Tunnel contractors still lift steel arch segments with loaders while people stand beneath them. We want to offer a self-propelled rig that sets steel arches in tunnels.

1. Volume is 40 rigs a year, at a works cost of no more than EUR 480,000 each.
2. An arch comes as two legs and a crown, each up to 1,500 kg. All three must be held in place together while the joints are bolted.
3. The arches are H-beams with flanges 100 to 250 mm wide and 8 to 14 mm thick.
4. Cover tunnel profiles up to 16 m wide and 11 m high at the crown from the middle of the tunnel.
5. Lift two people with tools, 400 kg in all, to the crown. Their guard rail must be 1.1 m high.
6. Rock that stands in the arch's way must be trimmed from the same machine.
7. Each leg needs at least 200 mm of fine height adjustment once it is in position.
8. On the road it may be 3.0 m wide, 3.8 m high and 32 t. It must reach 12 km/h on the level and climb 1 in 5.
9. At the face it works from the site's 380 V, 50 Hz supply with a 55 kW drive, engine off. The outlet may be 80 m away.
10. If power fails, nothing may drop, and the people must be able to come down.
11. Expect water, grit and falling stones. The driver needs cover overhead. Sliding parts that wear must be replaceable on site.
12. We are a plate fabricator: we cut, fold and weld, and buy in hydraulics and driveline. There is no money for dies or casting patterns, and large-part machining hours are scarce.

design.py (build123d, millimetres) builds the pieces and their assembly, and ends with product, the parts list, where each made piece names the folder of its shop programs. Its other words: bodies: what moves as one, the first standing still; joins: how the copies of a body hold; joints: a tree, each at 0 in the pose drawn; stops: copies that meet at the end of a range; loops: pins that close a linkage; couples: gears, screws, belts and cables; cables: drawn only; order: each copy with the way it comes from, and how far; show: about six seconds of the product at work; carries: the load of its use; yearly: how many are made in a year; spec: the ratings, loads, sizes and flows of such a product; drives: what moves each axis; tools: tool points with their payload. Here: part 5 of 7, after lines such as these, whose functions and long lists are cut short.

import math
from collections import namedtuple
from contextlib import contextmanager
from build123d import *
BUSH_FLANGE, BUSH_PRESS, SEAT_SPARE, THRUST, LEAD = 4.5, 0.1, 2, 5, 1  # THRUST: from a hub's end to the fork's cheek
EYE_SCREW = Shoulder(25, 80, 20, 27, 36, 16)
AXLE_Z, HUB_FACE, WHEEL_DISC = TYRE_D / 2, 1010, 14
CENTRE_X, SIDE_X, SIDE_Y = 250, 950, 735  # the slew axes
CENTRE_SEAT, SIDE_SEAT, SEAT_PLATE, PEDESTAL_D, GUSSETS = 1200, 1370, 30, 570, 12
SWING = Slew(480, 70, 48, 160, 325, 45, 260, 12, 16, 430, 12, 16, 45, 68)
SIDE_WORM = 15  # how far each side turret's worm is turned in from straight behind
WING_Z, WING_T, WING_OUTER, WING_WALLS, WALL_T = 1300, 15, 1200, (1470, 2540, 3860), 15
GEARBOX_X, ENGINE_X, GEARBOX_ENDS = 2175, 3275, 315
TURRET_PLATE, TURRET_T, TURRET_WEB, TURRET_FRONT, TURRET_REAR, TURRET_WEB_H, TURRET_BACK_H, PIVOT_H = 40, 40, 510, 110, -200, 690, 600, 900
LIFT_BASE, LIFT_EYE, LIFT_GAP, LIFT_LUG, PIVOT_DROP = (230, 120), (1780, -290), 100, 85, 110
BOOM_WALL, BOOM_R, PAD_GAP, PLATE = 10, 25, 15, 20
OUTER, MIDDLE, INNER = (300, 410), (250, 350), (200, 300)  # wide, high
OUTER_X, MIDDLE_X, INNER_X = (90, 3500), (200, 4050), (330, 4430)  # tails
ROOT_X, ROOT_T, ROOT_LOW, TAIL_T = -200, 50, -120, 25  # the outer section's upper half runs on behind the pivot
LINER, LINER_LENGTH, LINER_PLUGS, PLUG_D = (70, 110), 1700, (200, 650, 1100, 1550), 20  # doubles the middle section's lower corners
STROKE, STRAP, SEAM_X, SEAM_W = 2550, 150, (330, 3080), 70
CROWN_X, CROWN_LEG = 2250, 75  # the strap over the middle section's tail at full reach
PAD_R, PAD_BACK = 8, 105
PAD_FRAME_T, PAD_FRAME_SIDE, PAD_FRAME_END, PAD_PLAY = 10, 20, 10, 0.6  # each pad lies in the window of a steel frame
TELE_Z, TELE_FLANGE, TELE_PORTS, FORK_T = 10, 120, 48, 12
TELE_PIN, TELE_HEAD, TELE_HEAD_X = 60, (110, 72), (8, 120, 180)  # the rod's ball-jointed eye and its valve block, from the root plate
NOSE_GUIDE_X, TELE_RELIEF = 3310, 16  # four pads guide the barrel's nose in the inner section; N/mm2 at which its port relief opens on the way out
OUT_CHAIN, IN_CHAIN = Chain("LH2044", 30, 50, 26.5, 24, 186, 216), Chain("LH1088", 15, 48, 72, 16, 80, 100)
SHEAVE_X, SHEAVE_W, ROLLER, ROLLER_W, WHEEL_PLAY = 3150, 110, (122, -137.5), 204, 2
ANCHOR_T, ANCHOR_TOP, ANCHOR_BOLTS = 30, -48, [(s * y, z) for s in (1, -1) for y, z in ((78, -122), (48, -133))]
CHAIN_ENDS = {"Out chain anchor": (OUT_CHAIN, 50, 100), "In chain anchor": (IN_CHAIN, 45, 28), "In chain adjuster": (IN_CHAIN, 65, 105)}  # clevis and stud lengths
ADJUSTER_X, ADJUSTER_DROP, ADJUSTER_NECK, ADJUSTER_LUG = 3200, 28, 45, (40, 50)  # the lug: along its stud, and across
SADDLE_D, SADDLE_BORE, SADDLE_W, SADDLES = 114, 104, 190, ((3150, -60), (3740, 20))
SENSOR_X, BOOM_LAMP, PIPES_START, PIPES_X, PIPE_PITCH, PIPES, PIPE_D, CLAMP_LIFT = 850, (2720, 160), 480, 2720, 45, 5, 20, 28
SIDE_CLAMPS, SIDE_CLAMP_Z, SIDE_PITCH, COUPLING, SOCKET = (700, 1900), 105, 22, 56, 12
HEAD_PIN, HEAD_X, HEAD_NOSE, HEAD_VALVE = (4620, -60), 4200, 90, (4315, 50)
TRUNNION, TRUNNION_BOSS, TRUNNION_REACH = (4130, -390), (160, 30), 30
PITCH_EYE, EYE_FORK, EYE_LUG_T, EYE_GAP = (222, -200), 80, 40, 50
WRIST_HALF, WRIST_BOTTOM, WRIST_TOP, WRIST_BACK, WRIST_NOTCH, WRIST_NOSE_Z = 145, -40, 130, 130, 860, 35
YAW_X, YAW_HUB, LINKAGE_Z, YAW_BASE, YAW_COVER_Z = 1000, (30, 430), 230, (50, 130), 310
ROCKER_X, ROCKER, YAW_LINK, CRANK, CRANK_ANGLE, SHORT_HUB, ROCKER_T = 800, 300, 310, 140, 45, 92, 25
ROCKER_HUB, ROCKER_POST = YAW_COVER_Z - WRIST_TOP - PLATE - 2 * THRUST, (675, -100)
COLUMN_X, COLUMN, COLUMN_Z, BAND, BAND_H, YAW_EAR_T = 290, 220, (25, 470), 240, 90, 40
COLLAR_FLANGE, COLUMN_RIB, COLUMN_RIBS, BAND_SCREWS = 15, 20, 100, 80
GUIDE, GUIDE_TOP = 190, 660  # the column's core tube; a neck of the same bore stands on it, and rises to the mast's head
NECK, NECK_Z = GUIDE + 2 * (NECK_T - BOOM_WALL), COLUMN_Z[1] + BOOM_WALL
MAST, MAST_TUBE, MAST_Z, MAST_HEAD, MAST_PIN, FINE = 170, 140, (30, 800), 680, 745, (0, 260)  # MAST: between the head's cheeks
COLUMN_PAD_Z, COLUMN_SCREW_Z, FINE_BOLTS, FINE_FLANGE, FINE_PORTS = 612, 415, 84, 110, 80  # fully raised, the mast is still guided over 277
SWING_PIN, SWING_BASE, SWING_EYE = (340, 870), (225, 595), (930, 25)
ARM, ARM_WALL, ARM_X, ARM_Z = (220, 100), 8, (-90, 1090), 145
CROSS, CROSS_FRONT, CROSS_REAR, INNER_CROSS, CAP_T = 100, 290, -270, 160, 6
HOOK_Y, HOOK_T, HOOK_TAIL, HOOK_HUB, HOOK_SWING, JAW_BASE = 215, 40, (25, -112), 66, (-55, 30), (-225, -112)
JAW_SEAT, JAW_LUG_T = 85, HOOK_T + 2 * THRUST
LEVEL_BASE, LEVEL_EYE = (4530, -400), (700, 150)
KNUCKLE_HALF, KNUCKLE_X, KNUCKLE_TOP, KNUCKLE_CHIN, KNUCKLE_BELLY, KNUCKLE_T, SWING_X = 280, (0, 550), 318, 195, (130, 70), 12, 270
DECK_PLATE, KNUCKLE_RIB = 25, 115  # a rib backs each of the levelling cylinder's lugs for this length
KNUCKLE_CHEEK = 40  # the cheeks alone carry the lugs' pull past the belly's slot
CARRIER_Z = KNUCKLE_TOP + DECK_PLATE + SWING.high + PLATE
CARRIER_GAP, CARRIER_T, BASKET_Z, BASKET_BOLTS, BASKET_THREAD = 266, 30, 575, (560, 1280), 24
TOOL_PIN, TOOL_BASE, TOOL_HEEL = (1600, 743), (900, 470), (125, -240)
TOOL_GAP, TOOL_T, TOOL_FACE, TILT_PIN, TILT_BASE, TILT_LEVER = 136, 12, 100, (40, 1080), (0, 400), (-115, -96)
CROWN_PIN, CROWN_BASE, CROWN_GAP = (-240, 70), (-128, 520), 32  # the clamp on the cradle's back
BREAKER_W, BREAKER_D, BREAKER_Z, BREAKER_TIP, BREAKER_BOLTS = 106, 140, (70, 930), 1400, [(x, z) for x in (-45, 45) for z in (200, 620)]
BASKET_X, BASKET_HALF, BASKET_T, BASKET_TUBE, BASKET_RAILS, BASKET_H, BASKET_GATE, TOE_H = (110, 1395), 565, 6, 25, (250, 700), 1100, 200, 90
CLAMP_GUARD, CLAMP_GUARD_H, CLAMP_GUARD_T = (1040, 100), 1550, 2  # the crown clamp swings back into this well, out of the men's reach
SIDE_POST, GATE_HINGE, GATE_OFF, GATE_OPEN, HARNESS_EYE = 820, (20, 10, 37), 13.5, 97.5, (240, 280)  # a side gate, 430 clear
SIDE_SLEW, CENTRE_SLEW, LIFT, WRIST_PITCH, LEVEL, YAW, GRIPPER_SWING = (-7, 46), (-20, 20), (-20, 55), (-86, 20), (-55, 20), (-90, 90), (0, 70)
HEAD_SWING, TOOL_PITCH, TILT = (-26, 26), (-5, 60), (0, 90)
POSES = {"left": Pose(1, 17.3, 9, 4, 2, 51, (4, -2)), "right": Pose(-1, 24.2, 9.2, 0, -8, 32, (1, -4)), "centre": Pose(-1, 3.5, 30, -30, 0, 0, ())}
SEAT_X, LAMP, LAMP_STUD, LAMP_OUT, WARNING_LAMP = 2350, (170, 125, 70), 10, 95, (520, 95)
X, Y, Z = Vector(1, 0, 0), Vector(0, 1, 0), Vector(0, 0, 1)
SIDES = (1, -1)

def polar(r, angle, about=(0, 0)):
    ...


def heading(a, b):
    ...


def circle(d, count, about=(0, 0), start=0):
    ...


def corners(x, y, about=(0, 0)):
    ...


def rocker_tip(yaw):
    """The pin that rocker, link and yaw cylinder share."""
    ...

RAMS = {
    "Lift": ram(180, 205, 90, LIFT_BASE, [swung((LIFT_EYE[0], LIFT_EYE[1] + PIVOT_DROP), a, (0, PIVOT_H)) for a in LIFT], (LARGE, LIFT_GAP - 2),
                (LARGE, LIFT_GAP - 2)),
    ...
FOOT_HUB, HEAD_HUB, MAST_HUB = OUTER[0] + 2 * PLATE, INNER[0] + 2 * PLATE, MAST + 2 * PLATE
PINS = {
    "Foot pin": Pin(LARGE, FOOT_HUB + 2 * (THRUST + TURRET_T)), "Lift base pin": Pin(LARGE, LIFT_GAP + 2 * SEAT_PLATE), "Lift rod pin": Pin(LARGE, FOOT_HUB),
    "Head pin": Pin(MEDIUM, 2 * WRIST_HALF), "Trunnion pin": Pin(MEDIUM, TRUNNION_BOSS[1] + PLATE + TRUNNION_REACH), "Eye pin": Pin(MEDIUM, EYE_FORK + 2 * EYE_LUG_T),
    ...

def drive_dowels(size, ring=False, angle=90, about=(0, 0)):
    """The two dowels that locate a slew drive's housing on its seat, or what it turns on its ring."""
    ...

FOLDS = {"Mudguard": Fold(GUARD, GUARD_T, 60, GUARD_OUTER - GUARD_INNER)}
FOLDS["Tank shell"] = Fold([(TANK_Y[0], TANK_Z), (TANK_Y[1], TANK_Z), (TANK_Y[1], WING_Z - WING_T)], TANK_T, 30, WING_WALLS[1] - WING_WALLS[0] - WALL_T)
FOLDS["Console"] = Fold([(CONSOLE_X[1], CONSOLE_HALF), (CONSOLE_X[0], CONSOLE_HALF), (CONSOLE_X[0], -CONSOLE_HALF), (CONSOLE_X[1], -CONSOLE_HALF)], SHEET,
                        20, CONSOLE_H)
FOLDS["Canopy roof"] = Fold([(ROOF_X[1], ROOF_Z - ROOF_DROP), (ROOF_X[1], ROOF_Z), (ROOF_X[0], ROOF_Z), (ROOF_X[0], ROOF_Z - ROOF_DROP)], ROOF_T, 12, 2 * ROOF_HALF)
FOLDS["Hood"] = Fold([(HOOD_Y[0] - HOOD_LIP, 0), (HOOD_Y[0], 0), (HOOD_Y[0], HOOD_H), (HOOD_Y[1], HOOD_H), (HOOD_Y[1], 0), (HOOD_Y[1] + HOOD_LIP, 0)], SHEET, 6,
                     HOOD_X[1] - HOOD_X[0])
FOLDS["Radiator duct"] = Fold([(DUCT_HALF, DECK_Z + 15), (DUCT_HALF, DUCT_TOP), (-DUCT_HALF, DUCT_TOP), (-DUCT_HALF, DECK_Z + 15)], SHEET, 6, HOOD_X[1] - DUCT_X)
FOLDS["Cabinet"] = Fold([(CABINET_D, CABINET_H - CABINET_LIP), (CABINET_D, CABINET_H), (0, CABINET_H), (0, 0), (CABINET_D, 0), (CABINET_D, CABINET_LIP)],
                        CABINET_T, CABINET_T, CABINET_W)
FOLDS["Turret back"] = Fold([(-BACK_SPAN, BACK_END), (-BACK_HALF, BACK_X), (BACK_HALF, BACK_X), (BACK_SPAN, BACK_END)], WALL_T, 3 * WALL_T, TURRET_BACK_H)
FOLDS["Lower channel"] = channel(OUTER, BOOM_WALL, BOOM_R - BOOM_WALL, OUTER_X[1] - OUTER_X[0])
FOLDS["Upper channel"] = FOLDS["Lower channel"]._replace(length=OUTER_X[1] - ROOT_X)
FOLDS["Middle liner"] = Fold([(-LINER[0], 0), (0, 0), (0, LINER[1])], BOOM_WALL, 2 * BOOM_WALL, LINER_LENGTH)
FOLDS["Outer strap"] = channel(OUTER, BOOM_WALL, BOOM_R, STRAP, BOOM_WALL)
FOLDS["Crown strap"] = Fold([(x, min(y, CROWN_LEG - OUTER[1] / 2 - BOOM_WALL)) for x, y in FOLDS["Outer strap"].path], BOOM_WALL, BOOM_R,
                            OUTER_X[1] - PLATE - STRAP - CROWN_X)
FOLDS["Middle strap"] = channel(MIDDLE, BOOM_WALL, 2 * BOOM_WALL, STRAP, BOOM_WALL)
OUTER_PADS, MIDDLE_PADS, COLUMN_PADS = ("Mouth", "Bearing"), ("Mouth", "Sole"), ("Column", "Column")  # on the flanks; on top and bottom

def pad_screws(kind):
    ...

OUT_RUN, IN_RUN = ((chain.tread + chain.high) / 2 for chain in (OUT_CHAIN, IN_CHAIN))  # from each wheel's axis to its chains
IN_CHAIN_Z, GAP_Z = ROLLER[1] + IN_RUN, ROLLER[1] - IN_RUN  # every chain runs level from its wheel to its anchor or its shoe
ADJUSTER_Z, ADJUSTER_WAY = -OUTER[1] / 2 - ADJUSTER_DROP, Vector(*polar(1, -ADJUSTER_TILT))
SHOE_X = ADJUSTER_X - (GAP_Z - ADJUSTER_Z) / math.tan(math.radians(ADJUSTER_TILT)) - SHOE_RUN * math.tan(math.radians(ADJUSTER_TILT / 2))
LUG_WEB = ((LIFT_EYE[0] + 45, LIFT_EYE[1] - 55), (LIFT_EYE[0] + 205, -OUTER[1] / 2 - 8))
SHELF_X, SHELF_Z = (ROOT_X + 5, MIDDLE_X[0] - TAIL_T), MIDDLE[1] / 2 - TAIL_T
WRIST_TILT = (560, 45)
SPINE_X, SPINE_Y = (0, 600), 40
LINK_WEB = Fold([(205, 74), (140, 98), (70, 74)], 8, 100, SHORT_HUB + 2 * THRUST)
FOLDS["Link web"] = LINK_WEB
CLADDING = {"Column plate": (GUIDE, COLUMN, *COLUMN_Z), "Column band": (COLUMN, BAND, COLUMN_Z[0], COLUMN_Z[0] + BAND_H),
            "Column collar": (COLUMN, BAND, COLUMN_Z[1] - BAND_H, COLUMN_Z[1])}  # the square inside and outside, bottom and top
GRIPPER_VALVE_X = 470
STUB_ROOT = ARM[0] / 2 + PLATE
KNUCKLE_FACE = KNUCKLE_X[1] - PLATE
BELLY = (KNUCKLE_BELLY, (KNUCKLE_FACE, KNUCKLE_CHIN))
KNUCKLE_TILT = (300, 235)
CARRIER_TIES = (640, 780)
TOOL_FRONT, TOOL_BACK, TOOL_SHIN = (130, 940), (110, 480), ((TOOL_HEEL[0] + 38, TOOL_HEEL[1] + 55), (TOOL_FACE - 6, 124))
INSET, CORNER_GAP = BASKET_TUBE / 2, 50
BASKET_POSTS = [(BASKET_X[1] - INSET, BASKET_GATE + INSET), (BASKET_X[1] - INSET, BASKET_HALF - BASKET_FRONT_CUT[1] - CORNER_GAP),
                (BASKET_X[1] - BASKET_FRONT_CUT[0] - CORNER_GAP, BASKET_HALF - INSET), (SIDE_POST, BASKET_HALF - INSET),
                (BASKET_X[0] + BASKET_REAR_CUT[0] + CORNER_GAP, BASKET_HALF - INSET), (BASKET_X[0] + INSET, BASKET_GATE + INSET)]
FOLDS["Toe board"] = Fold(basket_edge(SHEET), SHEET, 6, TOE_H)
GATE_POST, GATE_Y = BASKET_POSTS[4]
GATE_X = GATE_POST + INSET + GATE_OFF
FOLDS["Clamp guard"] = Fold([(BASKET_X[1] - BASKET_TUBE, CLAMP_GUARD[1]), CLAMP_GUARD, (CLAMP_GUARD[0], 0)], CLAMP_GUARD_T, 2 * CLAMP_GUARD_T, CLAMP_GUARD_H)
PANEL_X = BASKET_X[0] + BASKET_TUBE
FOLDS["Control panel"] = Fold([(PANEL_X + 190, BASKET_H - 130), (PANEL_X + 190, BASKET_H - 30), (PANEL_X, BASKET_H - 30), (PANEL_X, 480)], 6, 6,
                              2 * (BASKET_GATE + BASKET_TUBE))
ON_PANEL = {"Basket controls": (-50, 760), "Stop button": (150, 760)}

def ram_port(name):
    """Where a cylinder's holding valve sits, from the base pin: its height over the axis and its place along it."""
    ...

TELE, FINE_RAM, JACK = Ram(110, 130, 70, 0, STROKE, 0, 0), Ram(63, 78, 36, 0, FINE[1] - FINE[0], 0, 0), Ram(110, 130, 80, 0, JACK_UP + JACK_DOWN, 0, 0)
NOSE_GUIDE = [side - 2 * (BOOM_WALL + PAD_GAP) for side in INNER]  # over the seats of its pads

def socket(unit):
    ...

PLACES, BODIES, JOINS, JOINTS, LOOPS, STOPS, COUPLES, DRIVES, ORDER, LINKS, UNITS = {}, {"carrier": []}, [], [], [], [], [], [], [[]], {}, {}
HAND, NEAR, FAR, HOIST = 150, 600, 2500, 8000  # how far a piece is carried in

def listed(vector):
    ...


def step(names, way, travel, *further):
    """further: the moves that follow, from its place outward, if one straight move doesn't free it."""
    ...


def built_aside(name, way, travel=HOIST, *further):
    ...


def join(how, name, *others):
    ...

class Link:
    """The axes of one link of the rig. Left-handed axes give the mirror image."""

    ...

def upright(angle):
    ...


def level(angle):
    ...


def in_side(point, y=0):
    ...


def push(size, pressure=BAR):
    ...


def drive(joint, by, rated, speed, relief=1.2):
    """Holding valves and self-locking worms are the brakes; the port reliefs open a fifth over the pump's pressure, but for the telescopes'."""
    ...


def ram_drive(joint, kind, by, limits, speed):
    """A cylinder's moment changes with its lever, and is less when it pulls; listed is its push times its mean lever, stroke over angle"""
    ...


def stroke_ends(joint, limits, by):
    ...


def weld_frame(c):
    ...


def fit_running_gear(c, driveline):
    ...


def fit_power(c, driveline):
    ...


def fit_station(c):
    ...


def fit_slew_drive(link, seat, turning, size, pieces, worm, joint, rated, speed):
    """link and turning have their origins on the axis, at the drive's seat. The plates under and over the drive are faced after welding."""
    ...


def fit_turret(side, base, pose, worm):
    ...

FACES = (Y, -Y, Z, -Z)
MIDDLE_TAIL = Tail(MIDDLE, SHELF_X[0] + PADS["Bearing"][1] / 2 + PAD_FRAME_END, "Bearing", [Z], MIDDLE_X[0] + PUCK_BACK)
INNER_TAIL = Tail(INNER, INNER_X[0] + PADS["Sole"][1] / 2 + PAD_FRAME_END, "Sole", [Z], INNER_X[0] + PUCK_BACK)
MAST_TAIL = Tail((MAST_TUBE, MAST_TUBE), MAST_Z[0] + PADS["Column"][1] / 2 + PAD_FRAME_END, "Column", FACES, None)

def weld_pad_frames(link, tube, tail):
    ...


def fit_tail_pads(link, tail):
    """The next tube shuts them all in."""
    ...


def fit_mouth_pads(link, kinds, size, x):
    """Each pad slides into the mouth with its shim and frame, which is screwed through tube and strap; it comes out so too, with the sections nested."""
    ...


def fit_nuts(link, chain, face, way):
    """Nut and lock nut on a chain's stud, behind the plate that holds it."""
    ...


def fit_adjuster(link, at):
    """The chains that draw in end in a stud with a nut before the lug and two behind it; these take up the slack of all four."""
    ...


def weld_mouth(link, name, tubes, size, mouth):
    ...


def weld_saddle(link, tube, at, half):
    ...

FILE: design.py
def weld_outer(b, lamp):
    lower = b.put("Lower channel", b.axial((OUTER_X[0], 0, 0), X, Z), Z)
    upper = b.put("Upper channel", b.axial((ROOT_X, 0, 0), X, -Z), Z, weld=[lower])
    tubes, half, under = [lower, upper], OUTER[0] / 2, -OUTER[1] / 2
    plates = [b.put("Foot plate", b.side(s * (half + PLATE / 2)), Y * s, weld=tubes) for s in SIDES]
    root = b.put("Root plate", b.cross(ROOT_X - ROOT_T / 2), -X, weld=[upper, *plates])
    for s in SIDES:
        b.put("Telescope lug", b.deck(TELE_Z + s * (EYE_GAP + TAIL_T) / 2, ROOT_X), -Z, weld=[root])
    hub = b.hub("Foot hub", (0, 0, -PIVOT_DROP), Y, *plates)
    for s in SIDES:
        b.put("Seam strip", b.side(s * (half + CAP_T / 2)), Y * s, weld=tubes)
        lugs = [b.put("Inner lug", b.side(s * (LIFT_GAP + PLATE) / 2), -Z, weld=[lower]), b.put("Lift lug", b.side(s * (half + PLATE / 2)), Y * s, weld=[lower])]
        b.put("Lug web", b.slant(LUG_WEB, 0, s), -Z, weld=lugs)
        b.put("Adjuster lug", b.side(s * IN_CHAIN.y, ADJUSTER_X, ADJUSTER_Z), -Z, weld=[lower])
        b.put("Chain shoe", b.side(s * IN_CHAIN.y, SHOE_X), -Z, weld=[lower])
    weld_mouth(b, "Outer", tubes, OUTER, OUTER_X[1])
    b.put("Crown strap", b.axial((CROWN_X, 0, 0), X, -Z), Z, NEAR, weld=[upper])
    weld_saddle(b, lower, SADDLES[0], half)
    if lamp:
        b.put("Lamp bracket", b.cross(BOOM_LAMP[0], half, BOOM_LAMP[1]), Y, weld=[upper])
        b.lamp((BOOM_LAMP[0] + BOOM_WALL / 2, half + LAMP_OUT, BOOM_LAMP[1]), X)
    else:
        b.put("Warning lamp", b.axial((*WARNING_LAMP, under), -Z), -Z, HAND)
    b.bushes(hub, (0, 0, -PIVOT_DROP), Y)
    for unit, x in (("Length sensor", SENSOR_X), ("Pipe clamp", PIPES_X)):
        b.mount(unit, (x, 0, under), -Z, X, NEAR)
    for x in SIDE_CLAMPS:
        b.mount("Side clamp", (x, -half, SIDE_CLAMP_Z), -Y, Z, NEAR)
    for s in SIDES:
        fit_adjuster(b, Vector(ADJUSTER_X, s * IN_CHAIN.y, ADJUSTER_Z))
        at = Vector(ROOT_X, s * OUT_CHAIN.y, TELE_Z + OUT_RUN)
        b.put("Out chain anchor", b.axial(at, -X, Z), X, HAND)
        fit_nuts(b, OUT_CHAIN, at - X * ROOT_T, -X)


def fit_inner_section(side, outer, middle, inner):
    """The inner section, with the telescope's cylinder and the chains in it. Gives barrel and rod."""
    tube = inner.put("Inner tube", inner.axial((INNER_X[0], 0, 0), X, Z), Z)
    for s in SIDES:
        inner.put("Anchor seat", inner.cross(INNER_X[0] - PLATE / 2, hand=s), -X, weld=[tube])
    inner.put("Head plate", inner.cross(INNER_X[1] + TOOL_T / 2), X, weld=[tube])
    cheeks = [inner.put("Centre head cheek" if side == "centre" else "Side head cheek", inner.side(s * (INNER[0] + PLATE) / 2), Y * s, weld=[tube]) for s in SIDES]
    for s, cheek in zip(SIDES, cheeks if side != "centre" else ()):
        inner.put("Trunnion boss", inner.side(s * (HEAD_HUB + TRUNNION_BOSS[1]) / 2, *TRUNNION), Y * s, weld=[cheek])
    weld_pad_frames(inner, tube, INNER_TAIL)
    inner.bushes(inner.hub("Head hub", in_side(HEAD_PIN), Y, *cheeks), in_side(HEAD_PIN), Y)
    with built_aside(f"{side} telescope cylinder", -outer.x):
        place = middle.axial((MIDDLE_X[0], 0, TELE_Z), X, Z)
        pair = [middle.copy("Telescope barrel", place), outer.copy("Telescope rod", outer.axial((ROOT_X, 0, TELE_Z), X, Z))]
        step(pair, outer.z, FAR)
        barrel, sheave = middle.own(place), SHEAVE_X - MIDDLE_X[0]
        wheel = barrel.hinge(f"{side} sheave", f"{side} sheave", (0, 0, sheave), Y, Z)
        with built_aside(wheel.body, wheel.y, NEAR):
            wheel.sleeves("Sheave bush", [wheel.put("Chain sheave", wheel.axial((0, 0, 0), X), Z, NEAR)] * 2, X, SHEAVE_W)
        barrel.pin("Sheave pin", (PINS["Sheave pin"].grip / 2, 0, sheave), X, -Z)
        for way in FACES:
            middle.pad("Nose", X * NOSE_GUIDE_X + way * NOSE_GUIDE[way.Z != 0] / 2, way)
    front, rear = INNER_X[0] - PLATE, INNER_X[0] - PLATE - ANCHOR_T
    with built_aside(f"{side} chain anchors", -inner.x, CHAIN_ENDS["Out chain anchor"][1] + 2, inner.z * -NEAR):
        inner.put("Anchor plate", inner.cross(front - ANCHOR_T / 2), Z)
        for s in SIDES:
            inner.put("Out chain anchor", inner.axial((front, s * OUT_CHAIN.y, TELE_Z - OUT_RUN), -X, Z), X, HAND)
            fit_nuts(inner, OUT_CHAIN, Vector(rear, s * OUT_CHAIN.y, TELE_Z - OUT_RUN), -X)
        for s in SIDES:  # these go in last: they would keep a socket off the nuts
            inner.put("In chain anchor", inner.axial((rear, s * IN_CHAIN.y, IN_CHAIN_Z), X, Z), -X, HAND)
    inner.screws("Bolt M16x50", [(rear, y, z) for y, z in ANCHOR_BOLTS], -X, NEAR)
    fit_tail_pads(inner, INNER_TAIL)
    return pair


def fit_boom(side, turret, pose):
    outer = LINKS[f"{side} boom"] = turret.hinge(f"{side} lift", f"{side} boom", (0, 0, PIVOT_H), X, Z, pose.lift, LIFT).at((0, 0, PIVOT_DROP))
    middle = outer.slide(f"{side} telescope", f"{side} middle section", (OUTER_X[1], 0, 0), X, (0, STROKE))
    inner = middle.slide(f"{side} second stage", f"{side} inner section", (MIDDLE_X[1], 0, 0), X, (0, STROKE))
    with built_aside(outer.body, outer.way(X + Z)):
        weld_outer(outer, side != "centre")
        with built_aside(middle.body, outer.x):
            tube = middle.put("Middle tube", middle.axial((MIDDLE_X[0], 0, 0), X, Z), Z)
            for s in SIDES:
                corner = (MIDDLE_X[0] + LINER_LENGTH * (s * pose.hand < 0), s * (MIDDLE[0] / 2 - BOOM_WALL), BOOM_WALL - MIDDLE[1] / 2)
                middle.put("Middle liner", middle.cross(*corner, hand=s), -X, weld=[tube])
            tail = middle.put("Tail plate", middle.cross(MIDDLE_X[0] - TAIL_T / 2), -X, weld=[tube])
            lugs = [middle.put("Roller lug", middle.side(s * (ROLLER_W + WHEEL_PLAY + PLATE) / 2), -X, weld=[tail]) for s in SIDES]
            weld_pad_frames(middle, middle.put("Tail shelf", middle.deck(SHELF_Z + TAIL_T / 2), Z, weld=[tail, *lugs]), MIDDLE_TAIL)
            weld_mouth(middle, "Middle", [tube, tube], MIDDLE, MIDDLE_X[1])
            weld_saddle(middle, tube, SADDLES[1], MIDDLE[0] / 2)
            with built_aside(inner.body, outer.x):
                pair = fit_inner_section(side, outer, middle, inner)
            middle.screws("Bolt M16x50", [(SHELF_X[1], y, z) for y, z in corners(TELE_FLANGE, TELE_FLANGE, (0, TELE_Z))], -X, NEAR)
            wheel = middle.hinge(f"{side} roller", f"{side} roller", in_side(ROLLER), X, Z)
            with built_aside(wheel.body, -wheel.z, NEAR):
                wheel.sleeves("Roller bush", [wheel.put("Chain roller", wheel.axial((0, 0, 0), Y), -Z, NEAR)] * 2, Y, ROLLER_W)
            middle.side_pin("Roller pin", ROLLER)
            fit_mouth_pads(middle, MIDDLE_PADS, MIDDLE, MIDDLE_X[1] - PAD_BACK)
            fit_tail_pads(middle, MIDDLE_TAIL)
        outer.pin("Telescope pin", (ROOT_X + TELE_PIN, 0, TELE_Z - PINS["Telescope pin"].grip / 2), -Z, X)
        fit_mouth_pads(outer, OUTER_PADS, OUTER, OUTER_X[1] - PAD_BACK)
        inner.mount("Head valves", in_side(HEAD_VALVE, HEAD_HUB / 2), Y, Z, NEAR)
        inner.mount("Boom module", (HEAD_VALVE[0], 0, INNER[1] / 2), Z, -X, NEAR)
    drive(f"{side} telescope", pair, push(TELE, TELE_RELIEF), 100, relief=1)
    stroke_ends(f"{side} telescope", (0, STROKE), pair)
    COUPLES.append({"follows": f"{side} second stage", "drive": f"{side} telescope", "ratio": 1, "cable": True})
    turret.side_pin("Foot pin", (0, PIVOT_H), -90, 1 if side == "centre" else -1)
    pair = turret.cylinder("Lift", f"{side} lift", in_side(LIFT_BASE), outer, in_side(LIFT_EYE), Z)
    step(pair, turret.way(upright(pose.lift - 15)), NEAR)
    turret.side_pin("Lift base pin", LIFT_BASE, -90, -1)
    outer.side_pin("Lift rod pin", LIFT_EYE)
    ram_drive(f"{side} lift", "Lift", pair, LIFT, 3)
    return inner


def weld_wrist(w):
    bottom = w.put("Wrist bottom", w.deck(WRIST_BOTTOM - PLATE / 2), Z)
    sides = [w.put("Wrist side", w.side(s * (WRIST_HALF - PLATE / 2)), Z, weld=[bottom]) for s in SIDES]
    walls = [w.put("Wrist wall", w.cross(x), Z, weld=[bottom, *sides]) for x in (WRIST_BACK + WALL_T / 2 + 5, WRIST_NOTCH - WALL_T / 2)]
    nose = w.put("Wrist nose", w.deck(WRIST_NOSE_Z + PLATE / 2), X, weld=[walls[1], *sides])
    top = w.put("Wrist top", w.deck(WRIST_TOP + PLATE / 2), Z, weld=sides)
    middle = (YAW_X, 0, sum(YAW_HUB) / 2)
    hub = w.hub("Yaw hub", middle, Z, top, nose)
    post = w.put("Rocker post", w.cross(ROCKER_POST[0]), Z, weld=[top])
    spine = w.put("Wrist spine", w.side(SPINE_Y), Z, weld=[top])
    w.put("Yaw cover", w.deck(YAW_COVER_Z + PLATE / 2), Z, weld=[spine, post])
    for s in SIDES:
        w.put("Pitch lug", w.side(s * (EYE_FORK + EYE_LUG_T) / 2), -Z, weld=[bottom])
    w.put("Hose eye", w.side(*HOSE_EYE, WRIST_BOTTOM - PLATE), -Z, weld=[bottom])
    w.bushes(hub, middle, Z)
    w.mount("Inclinometer", in_side(WRIST_TILT, WRIST_HALF), Y, Z, HAND)


HOSE_EYE = (-135, 470)


def fit_column(side, c):
    """The column with its mast, which the cylinder inside lifts."""
    floor = c.put("Column floor", c.deck(COLUMN_Z[0] / 2), Z)
    tube, ways, clad = c.put("Column", c.axial((COLUMN_X, 0, COLUMN_Z[0]), Z), Z, weld=[floor]), (-X, Y, X, -Y), {}
    for name, (inside, outside, low, _) in CLADDING.items():
        under = clad.get("Column plate", [tube] * len(ways))
        clad[name] = [c.put(name, c.flat(X * COLUMN_X + way * (inside + outside) / 4, Z.cross(way), Z), way, NEAR, weld=[base, *[floor] * (low == COLUMN_Z[0])])
                      for way, base in zip(ways, under)]
    for way in ways:
        c.screws("Bolt M10x20", [Vector(COLUMN_X, 0, COLUMN_Z[0] + BAND_H / 2) + way * BAND / 2 + Z.cross(way) * (s * BAND_SCREWS / 2) for s in SIDES], way)
    for s in SIDES:
        c.put("Column rib", c.cross(COLUMN_X + (COLUMN + BAND) / 4, s * COLUMN_RIBS / 2), X, NEAR, weld=[clad["Column plate"][ways.index(X)]])
    flange = c.put("Collar flange", c.deck(COLUMN_Z[1] + BOOM_WALL / 2, COLUMN_X), Z, NEAR, weld=clad["Column collar"][1:])
    c.put("Column neck", c.axial((COLUMN_X, 0, NECK_Z), Z), Z, NEAR, weld=[tube, flange])
    crank, pin = c.put("Yaw crank", c.deck(LINKAGE_Z), -X, weld=clad["Column plate"][:1]), (*polar(CRANK, CRANK_ANGLE), LINKAGE_Z)
    hub = c.hub("Linkage hub", pin, Z, crank)
    c.put("Yaw ear", c.deck(YAW_HUB[1] + THRUST + YAW_EAR_T / 2), -X, weld=clad["Column collar"][:1])
    c.bushes(hub, pin, Z)
    m = LINKS[f"{side} mast"] = c.slide(f"{side} fine lift", f"{side} mast", (COLUMN_X, 0, GUIDE_TOP), Z, FINE).at((COLUMN_X, 0, 0), x=-Y, y=X)
    place = m.axial((0, 0, COLUMN_Z[0]), Z, X)
    pair = [c.copy("Mast barrel", place), m.copy("Mast rod", place)]
    step(pair, c.z, FAR)
    c.screws("Bolt M12x45", [(*spot, 0) for spot in corners(FINE_BOLTS, FINE_BOLTS, (COLUMN_X, 0))], -Z)
    drive(f"{side} fine lift", pair, push(FINE_RAM), 50)
    stroke_ends(f"{side} fine lift", FINE, pair)
    with built_aside(m.body, m.z, FAR):
        mast = m.put("Mast", m.axial((0, 0, MAST_Z[0]), Z, Y), Z)
        walls = [m.put("Mast wall", m.cross(s * (MAST + MAST_TUBE) / 4), X * s, weld=[mast]) for s in SIDES]
        lip = m.put("Mast lip", m.deck(MAST_HEAD - WALL_T / 2), -Z, weld=walls)
        cheeks = [m.put("Mast cheek", m.side(s * (MAST + PLATE) / 2), Y * s, weld=[lip, *walls]) for s in SIDES]
        m.put("Mast cap", m.deck(MAST_Z[1] + TOOL_T / 2), Z, weld=[mast, *cheeks])
        along = m.at(x=Z, z=-X)
        weld_pad_frames(along, mast, MAST_TAIL)
        m.bushes(m.hub("Swing hub", in_side(SWING_PIN), Y, *cheeks), in_side(SWING_PIN), Y)
        fit_tail_pads(along, MAST_TAIL)
        for way in ways:  # the mouth's pads go in with the mast; they come out for shimming when it is raised
            wall = Vector(COLUMN_X, 0, COLUMN_PAD_Z) + way * (GUIDE / 2 - BOOM_WALL)
            with built_aside(f"{c.body} pad {ways.index(way) + 1}", c.way(way), 40, c.z * -100, c.way(way) * NEAR):
                c.put("Pad carrier", c.axial(wall - way * PAD_FRAME_T / 2, -way, Z), way, HAND)
                c.pad("Column", wall, -way, Z)
    m.side_pin("Mast pin", (0, MAST_PIN), 0)
    for way in ways:
        c.screws("Bolt M10x45", [Vector(COLUMN_X, 0, COLUMN_SCREW_Z) + way * BAND / 2 + Z.cross(way) * (s * pad_screws("Column") / 2) for s in SIDES], way, NEAR)
    return m


def fit_gripper(side, g):
    top = ARM_Z + ARM[1] / 2
    arm = g.put("Gripper arm", g.axial((ARM_X[0], 0, ARM_Z), X, Z), Z)
    g.put("Arm cap", g.cross(ARM_X[0] - CAP_T / 2, z=ARM_Z), -X, weld=[arm])
    cheeks = [g.put("Gripper cheek", g.side(s * (ARM[0] + PLATE) / 2), Y * s, weld=[arm]) for s in SIDES]
    for s in SIDES:
        g.put("Swing lug", g.side(s * (MAST + PLATE) / 2), -Z, weld=[arm])
    outer_x = ARM_X[1] + CROSS / 2
    beam = g.put("Cross beam", g.axial((outer_x, CROSS_REAR, ARM_Z), Y, Z), X, weld=[arm])
    stubs = [g.put(piece, g.axial((INNER_CROSS, s * STUB_ROOT, ARM_Z), Y * s, Z), Y * s, weld=[cheek]) for piece, s,
             cheek in zip(("Front stub", "Rear stub"), SIDES, cheeks)]
    clamps = (("inner", INNER_CROSS, 1, *stubs, arm), ("outer", outer_x, -1, beam, beam, beam))
    for _, x, s, front, rear, seat in clamps:
        g.put("Cross cap", g.side(CROSS_FRONT + CAP_T / 2, x, ARM_Z), Y, weld=[front])
        g.put("Cross cap", g.side(CROSS_REAR - CAP_T / 2, x, ARM_Z), -Y, weld=[rear])
        g.put("Jaw lug", g.cross(x + s * (CROSS + JAW_LUG_T) / 2, z=ARM_Z), -Y, weld=[rear])
        g.put("Fixed jaw", g.cross(x, z=top), Z, weld=dict.fromkeys((front, seat)))
    hubs = {x: g.hub("Hook hub", (x, HOOK_Y, ARM_Z), X * -s, front) for _, x, s, front, *_ in clamps}
    for x, hub in hubs.items():
        g.bushes(hub, (x, HOOK_Y, ARM_Z), X)
    for (which, x, s, *_), angle in zip(clamps, POSES[side].jaws):
        name, face, out = f"{side} {which} jaw", x + s * (CROSS / 2 + THRUST), X * s
        hook = g.hinge(name, f"{side} {which} hook", (face + s * HOOK_T / 2, HOOK_Y, ARM_Z), Z, -Y, angle, HOOK_SWING)
        hook.put("Hook", hook.cross(0), Y, NEAR)
        hook.pin("Hook pin", out * HOOK_T / 2, out, Z)
        eyes = (g, Vector(face + s * HOOK_T / 2, JAW_BASE[0], ARM_Z + JAW_BASE[1])), (hook, Vector(0, *HOOK_TAIL))
        pair = g.cylinder("Jaw", name, eyes[0][1], *eyes[1], -Z)
        step(pair, g.way(-Z), NEAR)
        for link, eye in eyes:  # each clevis takes its screw in double shear
            seat = eye - out * EYE_SCREW.length / 2
            link.put("Shoulder screw", link.axial(seat, out), out, 120)
            link.screws("Lock nut M20", [seat], -out, 40)
        ram_drive(name, "Jaw", pair, HOOK_SWING, 15)
    g.mount("Gripper valves", (GRIPPER_VALVE_X, 0, ARM_Z - ARM[1] / 2), -Z, X, NEAR)


def fit_wrist(side, inner, pose):
    w = inner.hinge(f"{side} wrist pitch", f"{side} wrist", in_side(HEAD_PIN), X, Z, pose.pitch, WRIST_PITCH)
    with built_aside(w.body, w.x, FAR):
        weld_wrist(w)
    w.side_pin("Head pin", (0, 0))
    pair = inner.cylinder("Pitch", f"{side} pitch", in_side(TRUNNION), w, in_side(PITCH_EYE), -Z)
    step(pair, inner.way(-Z), NEAR)
    for s in SIDES:
        inner.pin("Trunnion pin", in_side(TRUNNION, s * (HEAD_HUB / 2 + TRUNNION_BOSS[1])), Y * s, X)
    w.side_pin("Eye pin", PITCH_EYE)
    ram_drive(f"{side} wrist pitch", "Pitch", pair, WRIST_PITCH, 6)
    tip, crank = rocker_tip(pose.yaw), polar(CRANK, CRANK_ANGLE + pose.yaw, (YAW_X, 0))
    rocker = w.hinge(f"{side} rocker", f"{side} rocker", (ROCKER_X, 0, LINKAGE_Z), X, Y, heading((ROCKER_X, 0), tip))
    with built_aside(rocker.body, w.y, NEAR):
        hub = rocker.put("Rocker hub", rocker.axial((0, 0, 0), Z), Z)
        plates = [rocker.put("Rocker plate", rocker.deck(s * (EYE_GAP + ROCKER_T) / 2), Z * s, weld=[hub]) for s in SIDES]
        rocker.at((ROCKER, 0, 0)).sleeves("Rocker bush", plates, Z, EYE_GAP + 2 * ROCKER_T)
        rocker.bushes(hub, (0, 0, 0), Z)
    w.pin("Rocker pin", (ROCKER_X, 0, WRIST_BOTTOM - PLATE), -Z, -X)
    column = w.hinge(f"{side} wrist yaw", f"{side} column", (YAW_X, 0, 0), X, Y, pose.yaw, YAW)
    with built_aside(column.body, column.x, FAR):
        mast = fit_column(side, column)
    column.pin("Yaw pin", (0, 0, PINS["Yaw pin"].grip), Z, -X)
    link = rocker.hinge(f"{side} yaw link", f"{side} yaw link", (ROCKER, 0, 0), X, Y, heading(tip, crank) - heading((ROCKER_X, 0), tip))
    pair = w.cylinder("Yaw", f"{side} yaw", (*YAW_BASE, LINKAGE_Z), link, (0, 0, 0), Y)
    step(pair, w.y, NEAR)
    w.pin("Yaw base pin", (*YAW_BASE, YAW_COVER_Z + PLATE), Z, X)
    ram_drive(f"{side} wrist yaw", "Yaw", pair, YAW, 8)
    link.loop(column, (YAW_LINK, 0, 0), Z)
    with built_aside(link.body, w.y, NEAR):
        gap = LINK_WEB.length
        web = link.put("Link web", link.deck(-pose.hand * gap / 2), Z)
        for s in SIDES:
            link.put("Link plate", link.deck(s * (gap + ROCKER_T) / 2), Z * s, weld=[web])
    for x, toward in ((0, 45), (YAW_LINK, 135)):
        link.pin("Link pin", (x, 0, gap / 2 + ROCKER_T), Z, level(toward))
    g = mast.hinge(f"{side} gripper swing", f"{side} gripper", in_side(SWING_PIN), X, -Z, pose.swing, GRIPPER_SWING)
    with built_aside(g.body, g.z, FAR):
        fit_gripper(side, g)
    g.side_pin("Swing pin", (0, 0))
    pair = mast.cylinder("Swing", f"{side} swing", in_side(SWING_BASE), g, in_side(SWING_EYE), -Z)
    step(pair, mast.way(upright(-112)), 120, mast.y * NEAR)
    mast.side_pin("Mast pin", SWING_BASE)
    g.side_pin("Mast pin", SWING_EYE)
    ram_drive(f"{side} gripper swing", "Swing", pair, GRIPPER_SWING, 8)

def weld_basket(k):
    z = BASKET_Z + BASKET_T
    floor = k.put("Basket floor", k.deck(z - BASKET_T / 2), Z)
    posts = {s: [k.put("Basket post", k.deck(BASKET_Z, x, s * y), Z, weld=[floor]) for x, y in BASKET_POSTS] for s in SIDES}
    for s in SIDES:
        k.put("Toe board", k.flat((0, 0, z + TOE_H * (s < 0)), X, Y * s), Y * s, weld=[floor, *posts[s][::2]])
        for high in BASKET_RAILS:
            for rail, held in (("Front rail", posts[s][:4]), ("Rear rail", posts[s][4:])) if s > 0 else (("Basket rail", posts[s]),):
                k.put(rail, k.flat((0, 0, z + high), X, Y * s), Y * s, weld=held)
        k.put("Harness eye", k.flat((HARNESS_EYE[0], s * HARNESS_EYE[1], z), X, -Z), Z, weld=[floor])
    stop = k.put("Gate stop", k.side(BASKET_HALF + BASKET_T / 2, SIDE_POST, z + sum(BASKET_RAILS) / 2), Y, weld=[posts[1][3]])
    gate = k.hinge("gate", "gate", (GATE_X, GATE_Y, z), Y, X, 0, (0, GATE_OPEN))  # opens inward, and its hinges' springs shut it
    joint, hinges = JOINTS[-1], []
    for high in BASKET_RAILS:
        hinges.append([link.copy(half, gate.axial((0, 0, high - INSET), Z, X)) for link, half in ((k, "Gate hinge pin"), (gate, "Gate hinge eye"))])
        step(hinges[-1], k.y, NEAR)
        join("weld", hinges[-1][0], posts[1][4])
    bars = gate.put("Gate", gate.side(0), -Y, 200, Z * FAR, weld=[eye for _, eye in hinges])
    joint["holds_by"] = hinges[0]
    STOPS.extend({"joint": "gate", "at": at, "between": [leaf, other]} for at, leaf, other in ((0, bars, stop), (GATE_OPEN, hinges[0][1], posts[1][4])))
    held = [floor, k.put("Gate rail", k.axial((BASKET_POSTS[0][0], 0, z + BASKET_H - BASKET_GATE), Y), X, weld=[posts[s][0] for s in SIDES])]
    for s in SIDES:
        held.append(k.put("Clamp guard", k.flat((0, 0, z + CLAMP_GUARD_H * (s < 0)), X, Y * s), Z, weld=held))
    place = k.side(FOLDS["Control panel"].length / 2, z=z)
    k.put("Control panel", place, Z, weld=[posts[s][-1] for s in SIDES])
    for s in SIDES:
        k.put("Top rail", k.flat((0, 0, z + BASKET_H - INSET), X, Y * s), Z, weld=posts[s])
    for unit, (y, high) in ON_PANEL.items():
        k.own(place).mount(unit, (PANEL_X + FOLDS["Control panel"].t, high, FOLDS["Control panel"].length / 2 + y), X, Y, NEAR, NEAR)


def fit_crown_clamp(cradle):
    """A hook like the grippers', between the cradle's plates"""
    hook = cradle.at(in_side(CROWN_PIN), x=-Z, z=-X).hinge("crown jaw", "crown hook", (0, 0, 0), X, Z, 0, HOOK_SWING)
    with built_aside(hook.body, -cradle.x, NEAR):
        hub = hook.put("Crown hub", hook.axial((0, 0, 0), Y), Z)
        for s in SIDES:
            hook.put("Crown hook", hook.side(s * (CROWN_GAP + PLATE) / 2), Y * s, weld=[hub])
        hook.bushes(hub, (0, 0, 0), Y)
        pair = cradle.cylinder("Crown", "crown", in_side(CROWN_BASE), hook, in_side(HOOK_TAIL), -X)
        step(pair, cradle.z, NEAR)
        hook.side_pin("Crown eye pin", HOOK_TAIL, heading(HOOK_TAIL, (0, 0)))
    cradle.side_pin("Crown pin", CROWN_PIN)
    cradle.side_pin("Cradle pin", CROWN_BASE, -90)
    ram_drive("crown jaw", "Crown", pair, HOOK_SWING, 15)


def fit_tool_arm(k):
    a = k.hinge("tool arm pitch", "tool arm", in_side(TOOL_PIN), Z, X, 0, TOOL_PITCH)
    with built_aside(a.body, k.x, FAR):
        first = a.put("Tool side", a.side((TOOL_GAP + TOOL_T) / 2), Y)
        walls = [a.put("Tool front", a.cross(TOOL_FACE - BOOM_WALL / 2), -Y, weld=[first]), a.put("Tool back", a.cross(-90), -Y, weld=[first]),
                 a.put("Tool shin", a.slant(TOOL_SHIN, 0), -Y, weld=[first])]
        second = a.put("Tool side", a.side(-(TOOL_GAP + TOOL_T) / 2), -Y, weld=walls)
        a.put("Arch rest", a.side(0), X, weld=walls[:1])
        a.bushes(a.hub("Tool hub", (0, 0, 0), Y, first, second), (0, 0, 0), Y)
        cradle = a.hinge("breaker tilt", "breaker", in_side(TILT_PIN), Z, X, 0, TILT)
        pair = a.cylinder("Tilt", "tilt", in_side(TILT_BASE), cradle, in_side(TILT_LEVER), -X)
        step(pair, a.way(upright(105)), FAR)
        a.side_pin("Arm pin", TILT_BASE, -90)
        ram_drive("breaker tilt", "Tilt", pair, TILT, 10)
        with built_aside("cradle", a.z, FAR):
            hub = cradle.put("Cradle hub", cradle.axial((0, 0, 0), Y), Z)
            for s in SIDES:
                cradle.put("Cradle plate", cradle.side(s * (BREAKER_W + TOOL_T) / 2), Y * s, weld=[hub])
            cradle.bushes(hub, (0, 0, 0), Y)
            cradle.put("Breaker", cradle.deck(0), Z)
            for piece, s in (("Bolt M16x160", 1), ("Lock nut M16", -1)):
                cradle.screws(piece, [in_side(spot, s * (BREAKER_W / 2 + TOOL_T)) for spot in BREAKER_BOLTS], Y * s, NEAR)
            fit_crown_clamp(cradle)
        a.side_pin("Arm pin", TILT_PIN, -90)
        cradle.side_pin("Cradle pin", TILT_LEVER, 135)
    k.side_pin("Tool pin", TOOL_PIN, -90)
    pair = k.cylinder("Tool", "tool", in_side(TOOL_BASE), a, in_side(TOOL_HEEL), -Z)
    step(pair, k.way(-Z), NEAR)
    k.side_pin("Tool base pin", TOOL_BASE)
    a.side_pin("Arm pin", TOOL_HEEL)
    ram_drive("tool arm pitch", "Tool", pair, TOOL_PITCH, 5)


def fit_head(inner, pose):
    n = LINKS["knuckle"] = inner.hinge("basket levelling", "knuckle", in_side(HEAD_PIN), X, Z, pose.pitch, LEVEL).at(y=Y * pose.hand)
    with built_aside(n.body, n.x, FAR):
        deck = n.put("Knuckle deck", n.deck(KNUCKLE_TOP + DECK_PLATE / 2), Z)
        walls = [n.put("Knuckle cheek", n.side(s * (HEAD_HUB / 2 + THRUST + KNUCKLE_CHEEK / 2)), -Z, weld=[deck]) for s in SIDES]
        walls += [n.put("Knuckle side", n.side(s * (KNUCKLE_HALF - KNUCKLE_T / 2)), -Z, weld=[deck]) for s in SIDES]
        front = n.put("Knuckle front", n.cross(KNUCKLE_FACE + PLATE / 2), X, weld=[deck, *walls])
        ribs = [n.put("Knuckle rib", n.side(s * (EYE_FORK + EYE_LUG_T) / 2), -Z, weld=[deck, front]) for s in SIDES]
        belly = n.put("Knuckle belly", n.slant(BELLY, -PLATE / 2), upright(heading(*BELLY) - 90), weld=[*walls, front, *ribs])  # to the ribs through its slot
        for s in SIDES:
            n.put("Level lug", n.side(s * (EYE_FORK + EYE_LUG_T) / 2), X, weld=[front, deck, belly])
        n.mount("Inclinometer", in_side(KNUCKLE_TILT, -KNUCKLE_HALF), -Y, Z, HAND)
    n.side_pin("Knuckle pin", (0, 0))
    pair = inner.cylinder("Level", "levelling", in_side(LEVEL_BASE), n, in_side(LEVEL_EYE), Z)
    step(pair, inner.way(-Z), NEAR)
    inner.side_pin("Level pin", LEVEL_BASE)
    n.side_pin("Eye pin", LEVEL_EYE)
    ram_drive("basket levelling", "Level", pair, LEVEL, 6)
    seat = n.at((SWING_X, 0, KNUCKLE_TOP + DECK_PLATE))
    turning = seat.hinge("head swing", "basket", (0, 0, 0), X, Y, 0, HEAD_SWING)
    fit_slew_drive(seat, deck, turning, SWING, ("Swing housing", "Swing ring", "Cap screw M16x65"), X, "head swing", 16000, 5)
    k = LINKS["basket"] = n.at(body="basket")
    with built_aside("basket carrier", Z, FAR):
        plate = k.put("Swing plate", k.deck(CARRIER_Z - PLATE / 2, SWING_X), Z)
        beams = [k.put("Carrier beam", k.side(s * (CARRIER_GAP + CARRIER_T) / 2), Z, weld=[plate]) for s in SIDES]
        for x in CARRIER_TIES:
            k.put("Carrier tie", k.cross(x), Z, weld=beams)
        k.dowels(plate, [(*spot, CARRIER_Z - PLATE) for spot in drive_dowels(SWING, ring=True, about=(SWING_X, 0))], -Z)
    k.screws("Cap screw M16x45", [(*spot, CARRIER_Z) for spot in circle(SWING.outer, SWING.outer_count, (SWING_X, 0))], Z, NEAR)
    fit_tool_arm(k)
    with built_aside("man basket", k.way(-X), FAR):
        weld_basket(k)
    k.screws("Bolt M12x25", [(x, s * (CARRIER_GAP + CARRIER_T) / 2, BASKET_Z + BASKET_T) for x in BASKET_BOLTS for s in SIDES], Z)


carrier = Link("carrier", (0, 0, 0), Y, -X, Z)
with built_aside("frame", Z):
    weld_frame(carrier)
carrier.hinge("travel", "driveline", (GEARBOX_X, 0, AXLE_Z), Y, Z)
fit_running_gear(carrier, carrier.at(body="driveline"))
fit_power(carrier, carrier.at(body="driveline"))
fit_station(carrier)
turrets = {}
for boom, (x, y, z), worm in (("centre", (CENTRE_X, 0, CENTRE_SEAT), -Y), ("left", (SIDE_X, SIDE_Y, SIDE_SEAT), level(180 - SIDE_WORM)),
                              ("right", (SIDE_X, -SIDE_Y, SIDE_SEAT), level(180 - SIDE_WORM))):
    turrets[boom] = fit_turret(boom, carrier.at((x, y, z), x=-X, y=-Y * POSES[boom].hand), POSES[boom], worm)
fit_head(fit_boom("centre", turrets["centre"], POSES["centre"]), POSES["centre"])
for boom in ("left", "right"):
    fit_wrist(boom, fit_boom(boom, turrets[boom], POSES[boom]), POSES[boom])


# ---------------------------------------------------------------- hoses, pipes, chains and cables
# Supply rails, none of them shown:
#   380 V 50 Hz, 125 A: trailing cable, reel's slip rings, main switchgear; on to the soft starter and the pump's motor (55 kW, 100 A, 4 x 35 mm2),
#     and to the power supply. The cabinet has its earth stud.
#   24 V, 40 A: the battery, kept at 27.6 V by the power supply on mains and by the alternator on diesel, feeds the distribution board. Its fused ways feed
#     the controller and the display (2 A), the safety relay (3 A), each boom's loom (3 A), the carrier valves (6 A) and, through the relay box, the cooler's
#     fan (4 A) and the lamps (7 A). The starter and the emergency pump (2 kW, 100 A, 2 x 25 mm2) hang on the battery, each on its own fuse.
#   Oil, 250 bar, 120 l/min: from the motor pump, or on diesel from the gearbox's pump, to the carrier valves, and on to each turret's valves.
# Drivers: the carrier valves work the jacks, the steering, the reel, the parking brakes and the slew motors, and read their encoders and the jacks' pressure
#   switches; a turret's valves work lift, telescope and, through two of the boom's five lines, the basket's levelling or the wrist's pitch; the head valves, on
#   the boom module's outputs, work everything beyond. Port reliefs hold each telescope to 160 bar (152 kN) out and 250 bar (141 kN) in. Each boom's loom
#   carries 24 V, CAN and the stop circuit to its valves, length sensor, module and inclinometer, and to the basket. From each module, leads run to the stroke
#   sensors of yaw, fine lift, gripper swing, tool arm and breaker tilt, to the head swing's encoder and to the gripper valves, whose pressure switches report
#   each jaw's grip. Holding valves and worms hold every axis when the oil is off.
# Brakes: the pedal meters oil from two accumulators to the front and the rear axle's service brakes, in separate circuits.
# Tipping: until all four jacks' switches report load and the tilt sensor shows under 1 degree, the telescopes stay in, the booms stay within 7 degrees of
#   straight ahead and lift no load; while a telescope is out or a boom is loaded, the jacks can't be raised and the rig can't travel. On its jacks, with the
#   others drawn in, any one boom may take its full load anywhere; all three may not, far out and low. The controller adds their moments, from the lift
#   cylinders' pressure sensors, the length and angle sensors and the slew encoders, and stops every move that would take the sum past five sixths of what
#   tips the rig.
# Stop: the three buttons (cabinet, console, basket) open the safety relay. Without the controller's help, its contacts drop the contactor, the diesel's stop
#   solenoid, the gearbox's clutch valves, the dump valves of the motor pump and of the carrier valves, and the coil supply of the carrier's and the booms'
#   valves. So on mains and on diesel alike all oil goes to tank, every spool centres, and the springs put on the parking and slew brakes.
# Emergency lowering: beside the steps stands a 24 V pump with a hand pump and a hold-to-run key switch, outside the controller, the distribution board and the
#   stop circuit. It has its own suction, and feeds the carrier valves behind the check valve that follows their dump valve. The hand levers of the turret's
#   valves, and the overrides of the slew's, then draw the boom in, lower it, level the basket and slew it; this oil opens the holding valves as the pump's does.
# Crown clamp: its jaw moves only while the tilt cylinder's sensor shows the breaker laid forward by 60 degrees or more. While the basket's key is in, jaw,
#   tilt and tool arm answer only to the basket's two-hand control, not to the console or the radio.
# Gripper corner: the controller reads the stroke sensors of yaw and gripper swing, and keeps a gripper that is swung down by more than 20 degrees out of the
#   last 10 degrees of yaw, where it would touch its own boom.
# Each line ends at its port or socket, or runs straight on into a steel pipe; the couplings, plugs and cable ties are left out, and the leaf chains are drawn
#   round, as thick as their plates are high
CABLES = []
HOSE, LOOM, EARTH, PIPE, LEAF_CHAIN = "black rubber", "black plastic", "#7a9a20 plastic", "zinc steel", "steel"


def lay(d, finish, stations, ways, twin=None):
    """twin: there are two lines, out and back, which start side by side in this direction."""
    ways = [way.normalized() for way in ways]
    apart = [twin or Vector()]
    for came, goes in zip(ways, ways[1:]):
        apart.append(apart[-1] - (came + goes) * (apart[-1].dot(goes) / (1 + came.dot(goes))))
    for s in SIDES if twin else (0,):
        through = [[body, listed(at + by * (s * d / 2)), listed(way)] for (body, at), way, by in zip(stations, ways, apart)]
        CABLES.append({"d": d, "finish": finish, "through": through})


def in_world(stretches):
    return [(link.body, link.point(p)) for link, *points in stretches for p in points]


def hang(d, finish, *stretches, leaves=None):
    """A hose that curves freely through its points. A stretch is a link and points in its axes."""
    stations = in_world(stretches)
    legs = [(b - a).normalized() for (_, a), (_, b) in zip(stations, stations[1:])]
    lay(d, finish, stations, [leaves or legs[0], *(a + b for a, b in zip(legs, legs[1:])), legs[-1]])


def route(d, finish, *stretches, twin=None):
    """A hose or pipe that runs straight from corner to corner, with bends of a little over three diameters."""
    spots = in_world(stretches)
    legs = [(b - a).normalized() for (_, a), (_, b) in zip(spots, spots[1:])]
    stations, ways = spots[:1], legs[:1]
    for (body, corner), came, goes in zip(spots[1:], legs, legs[1:]):
        back = max((3.7 if twin else 3.2) * d * math.tan(math.radians(came.get_angle(goes)) / 2), d / 2)
        stations += [(body, corner - came * back), (body, corner + goes * back)]
        ways += [came, goes]
    lay(d, finish, stations + spots[-1:], ways + legs[-1:], twin and stretches[0][0].way(twin))


def plug(name, lead=45):
    """From the socket of a sealed unit, straight out."""
    unit = name.rpartition("-")[0]
    x, y, z = socket(unit)
    return UNITS[name], (x, y + SOCKET, z), (x, y + SOCKET + lead, z)


def back(stretch):
    return stretch[0], *stretch[:0:-1]


def port(kind, name, s=0, lead=60):
    """Into a cylinder's holding valve; s picks one of its two ports."""
    high, along = ram_port(kind)
    at = along + s * 0.3 * RAMS[kind].bore
    return LINKS[f"{name} barrel"], (0, high + lead, at), (0, high, at)
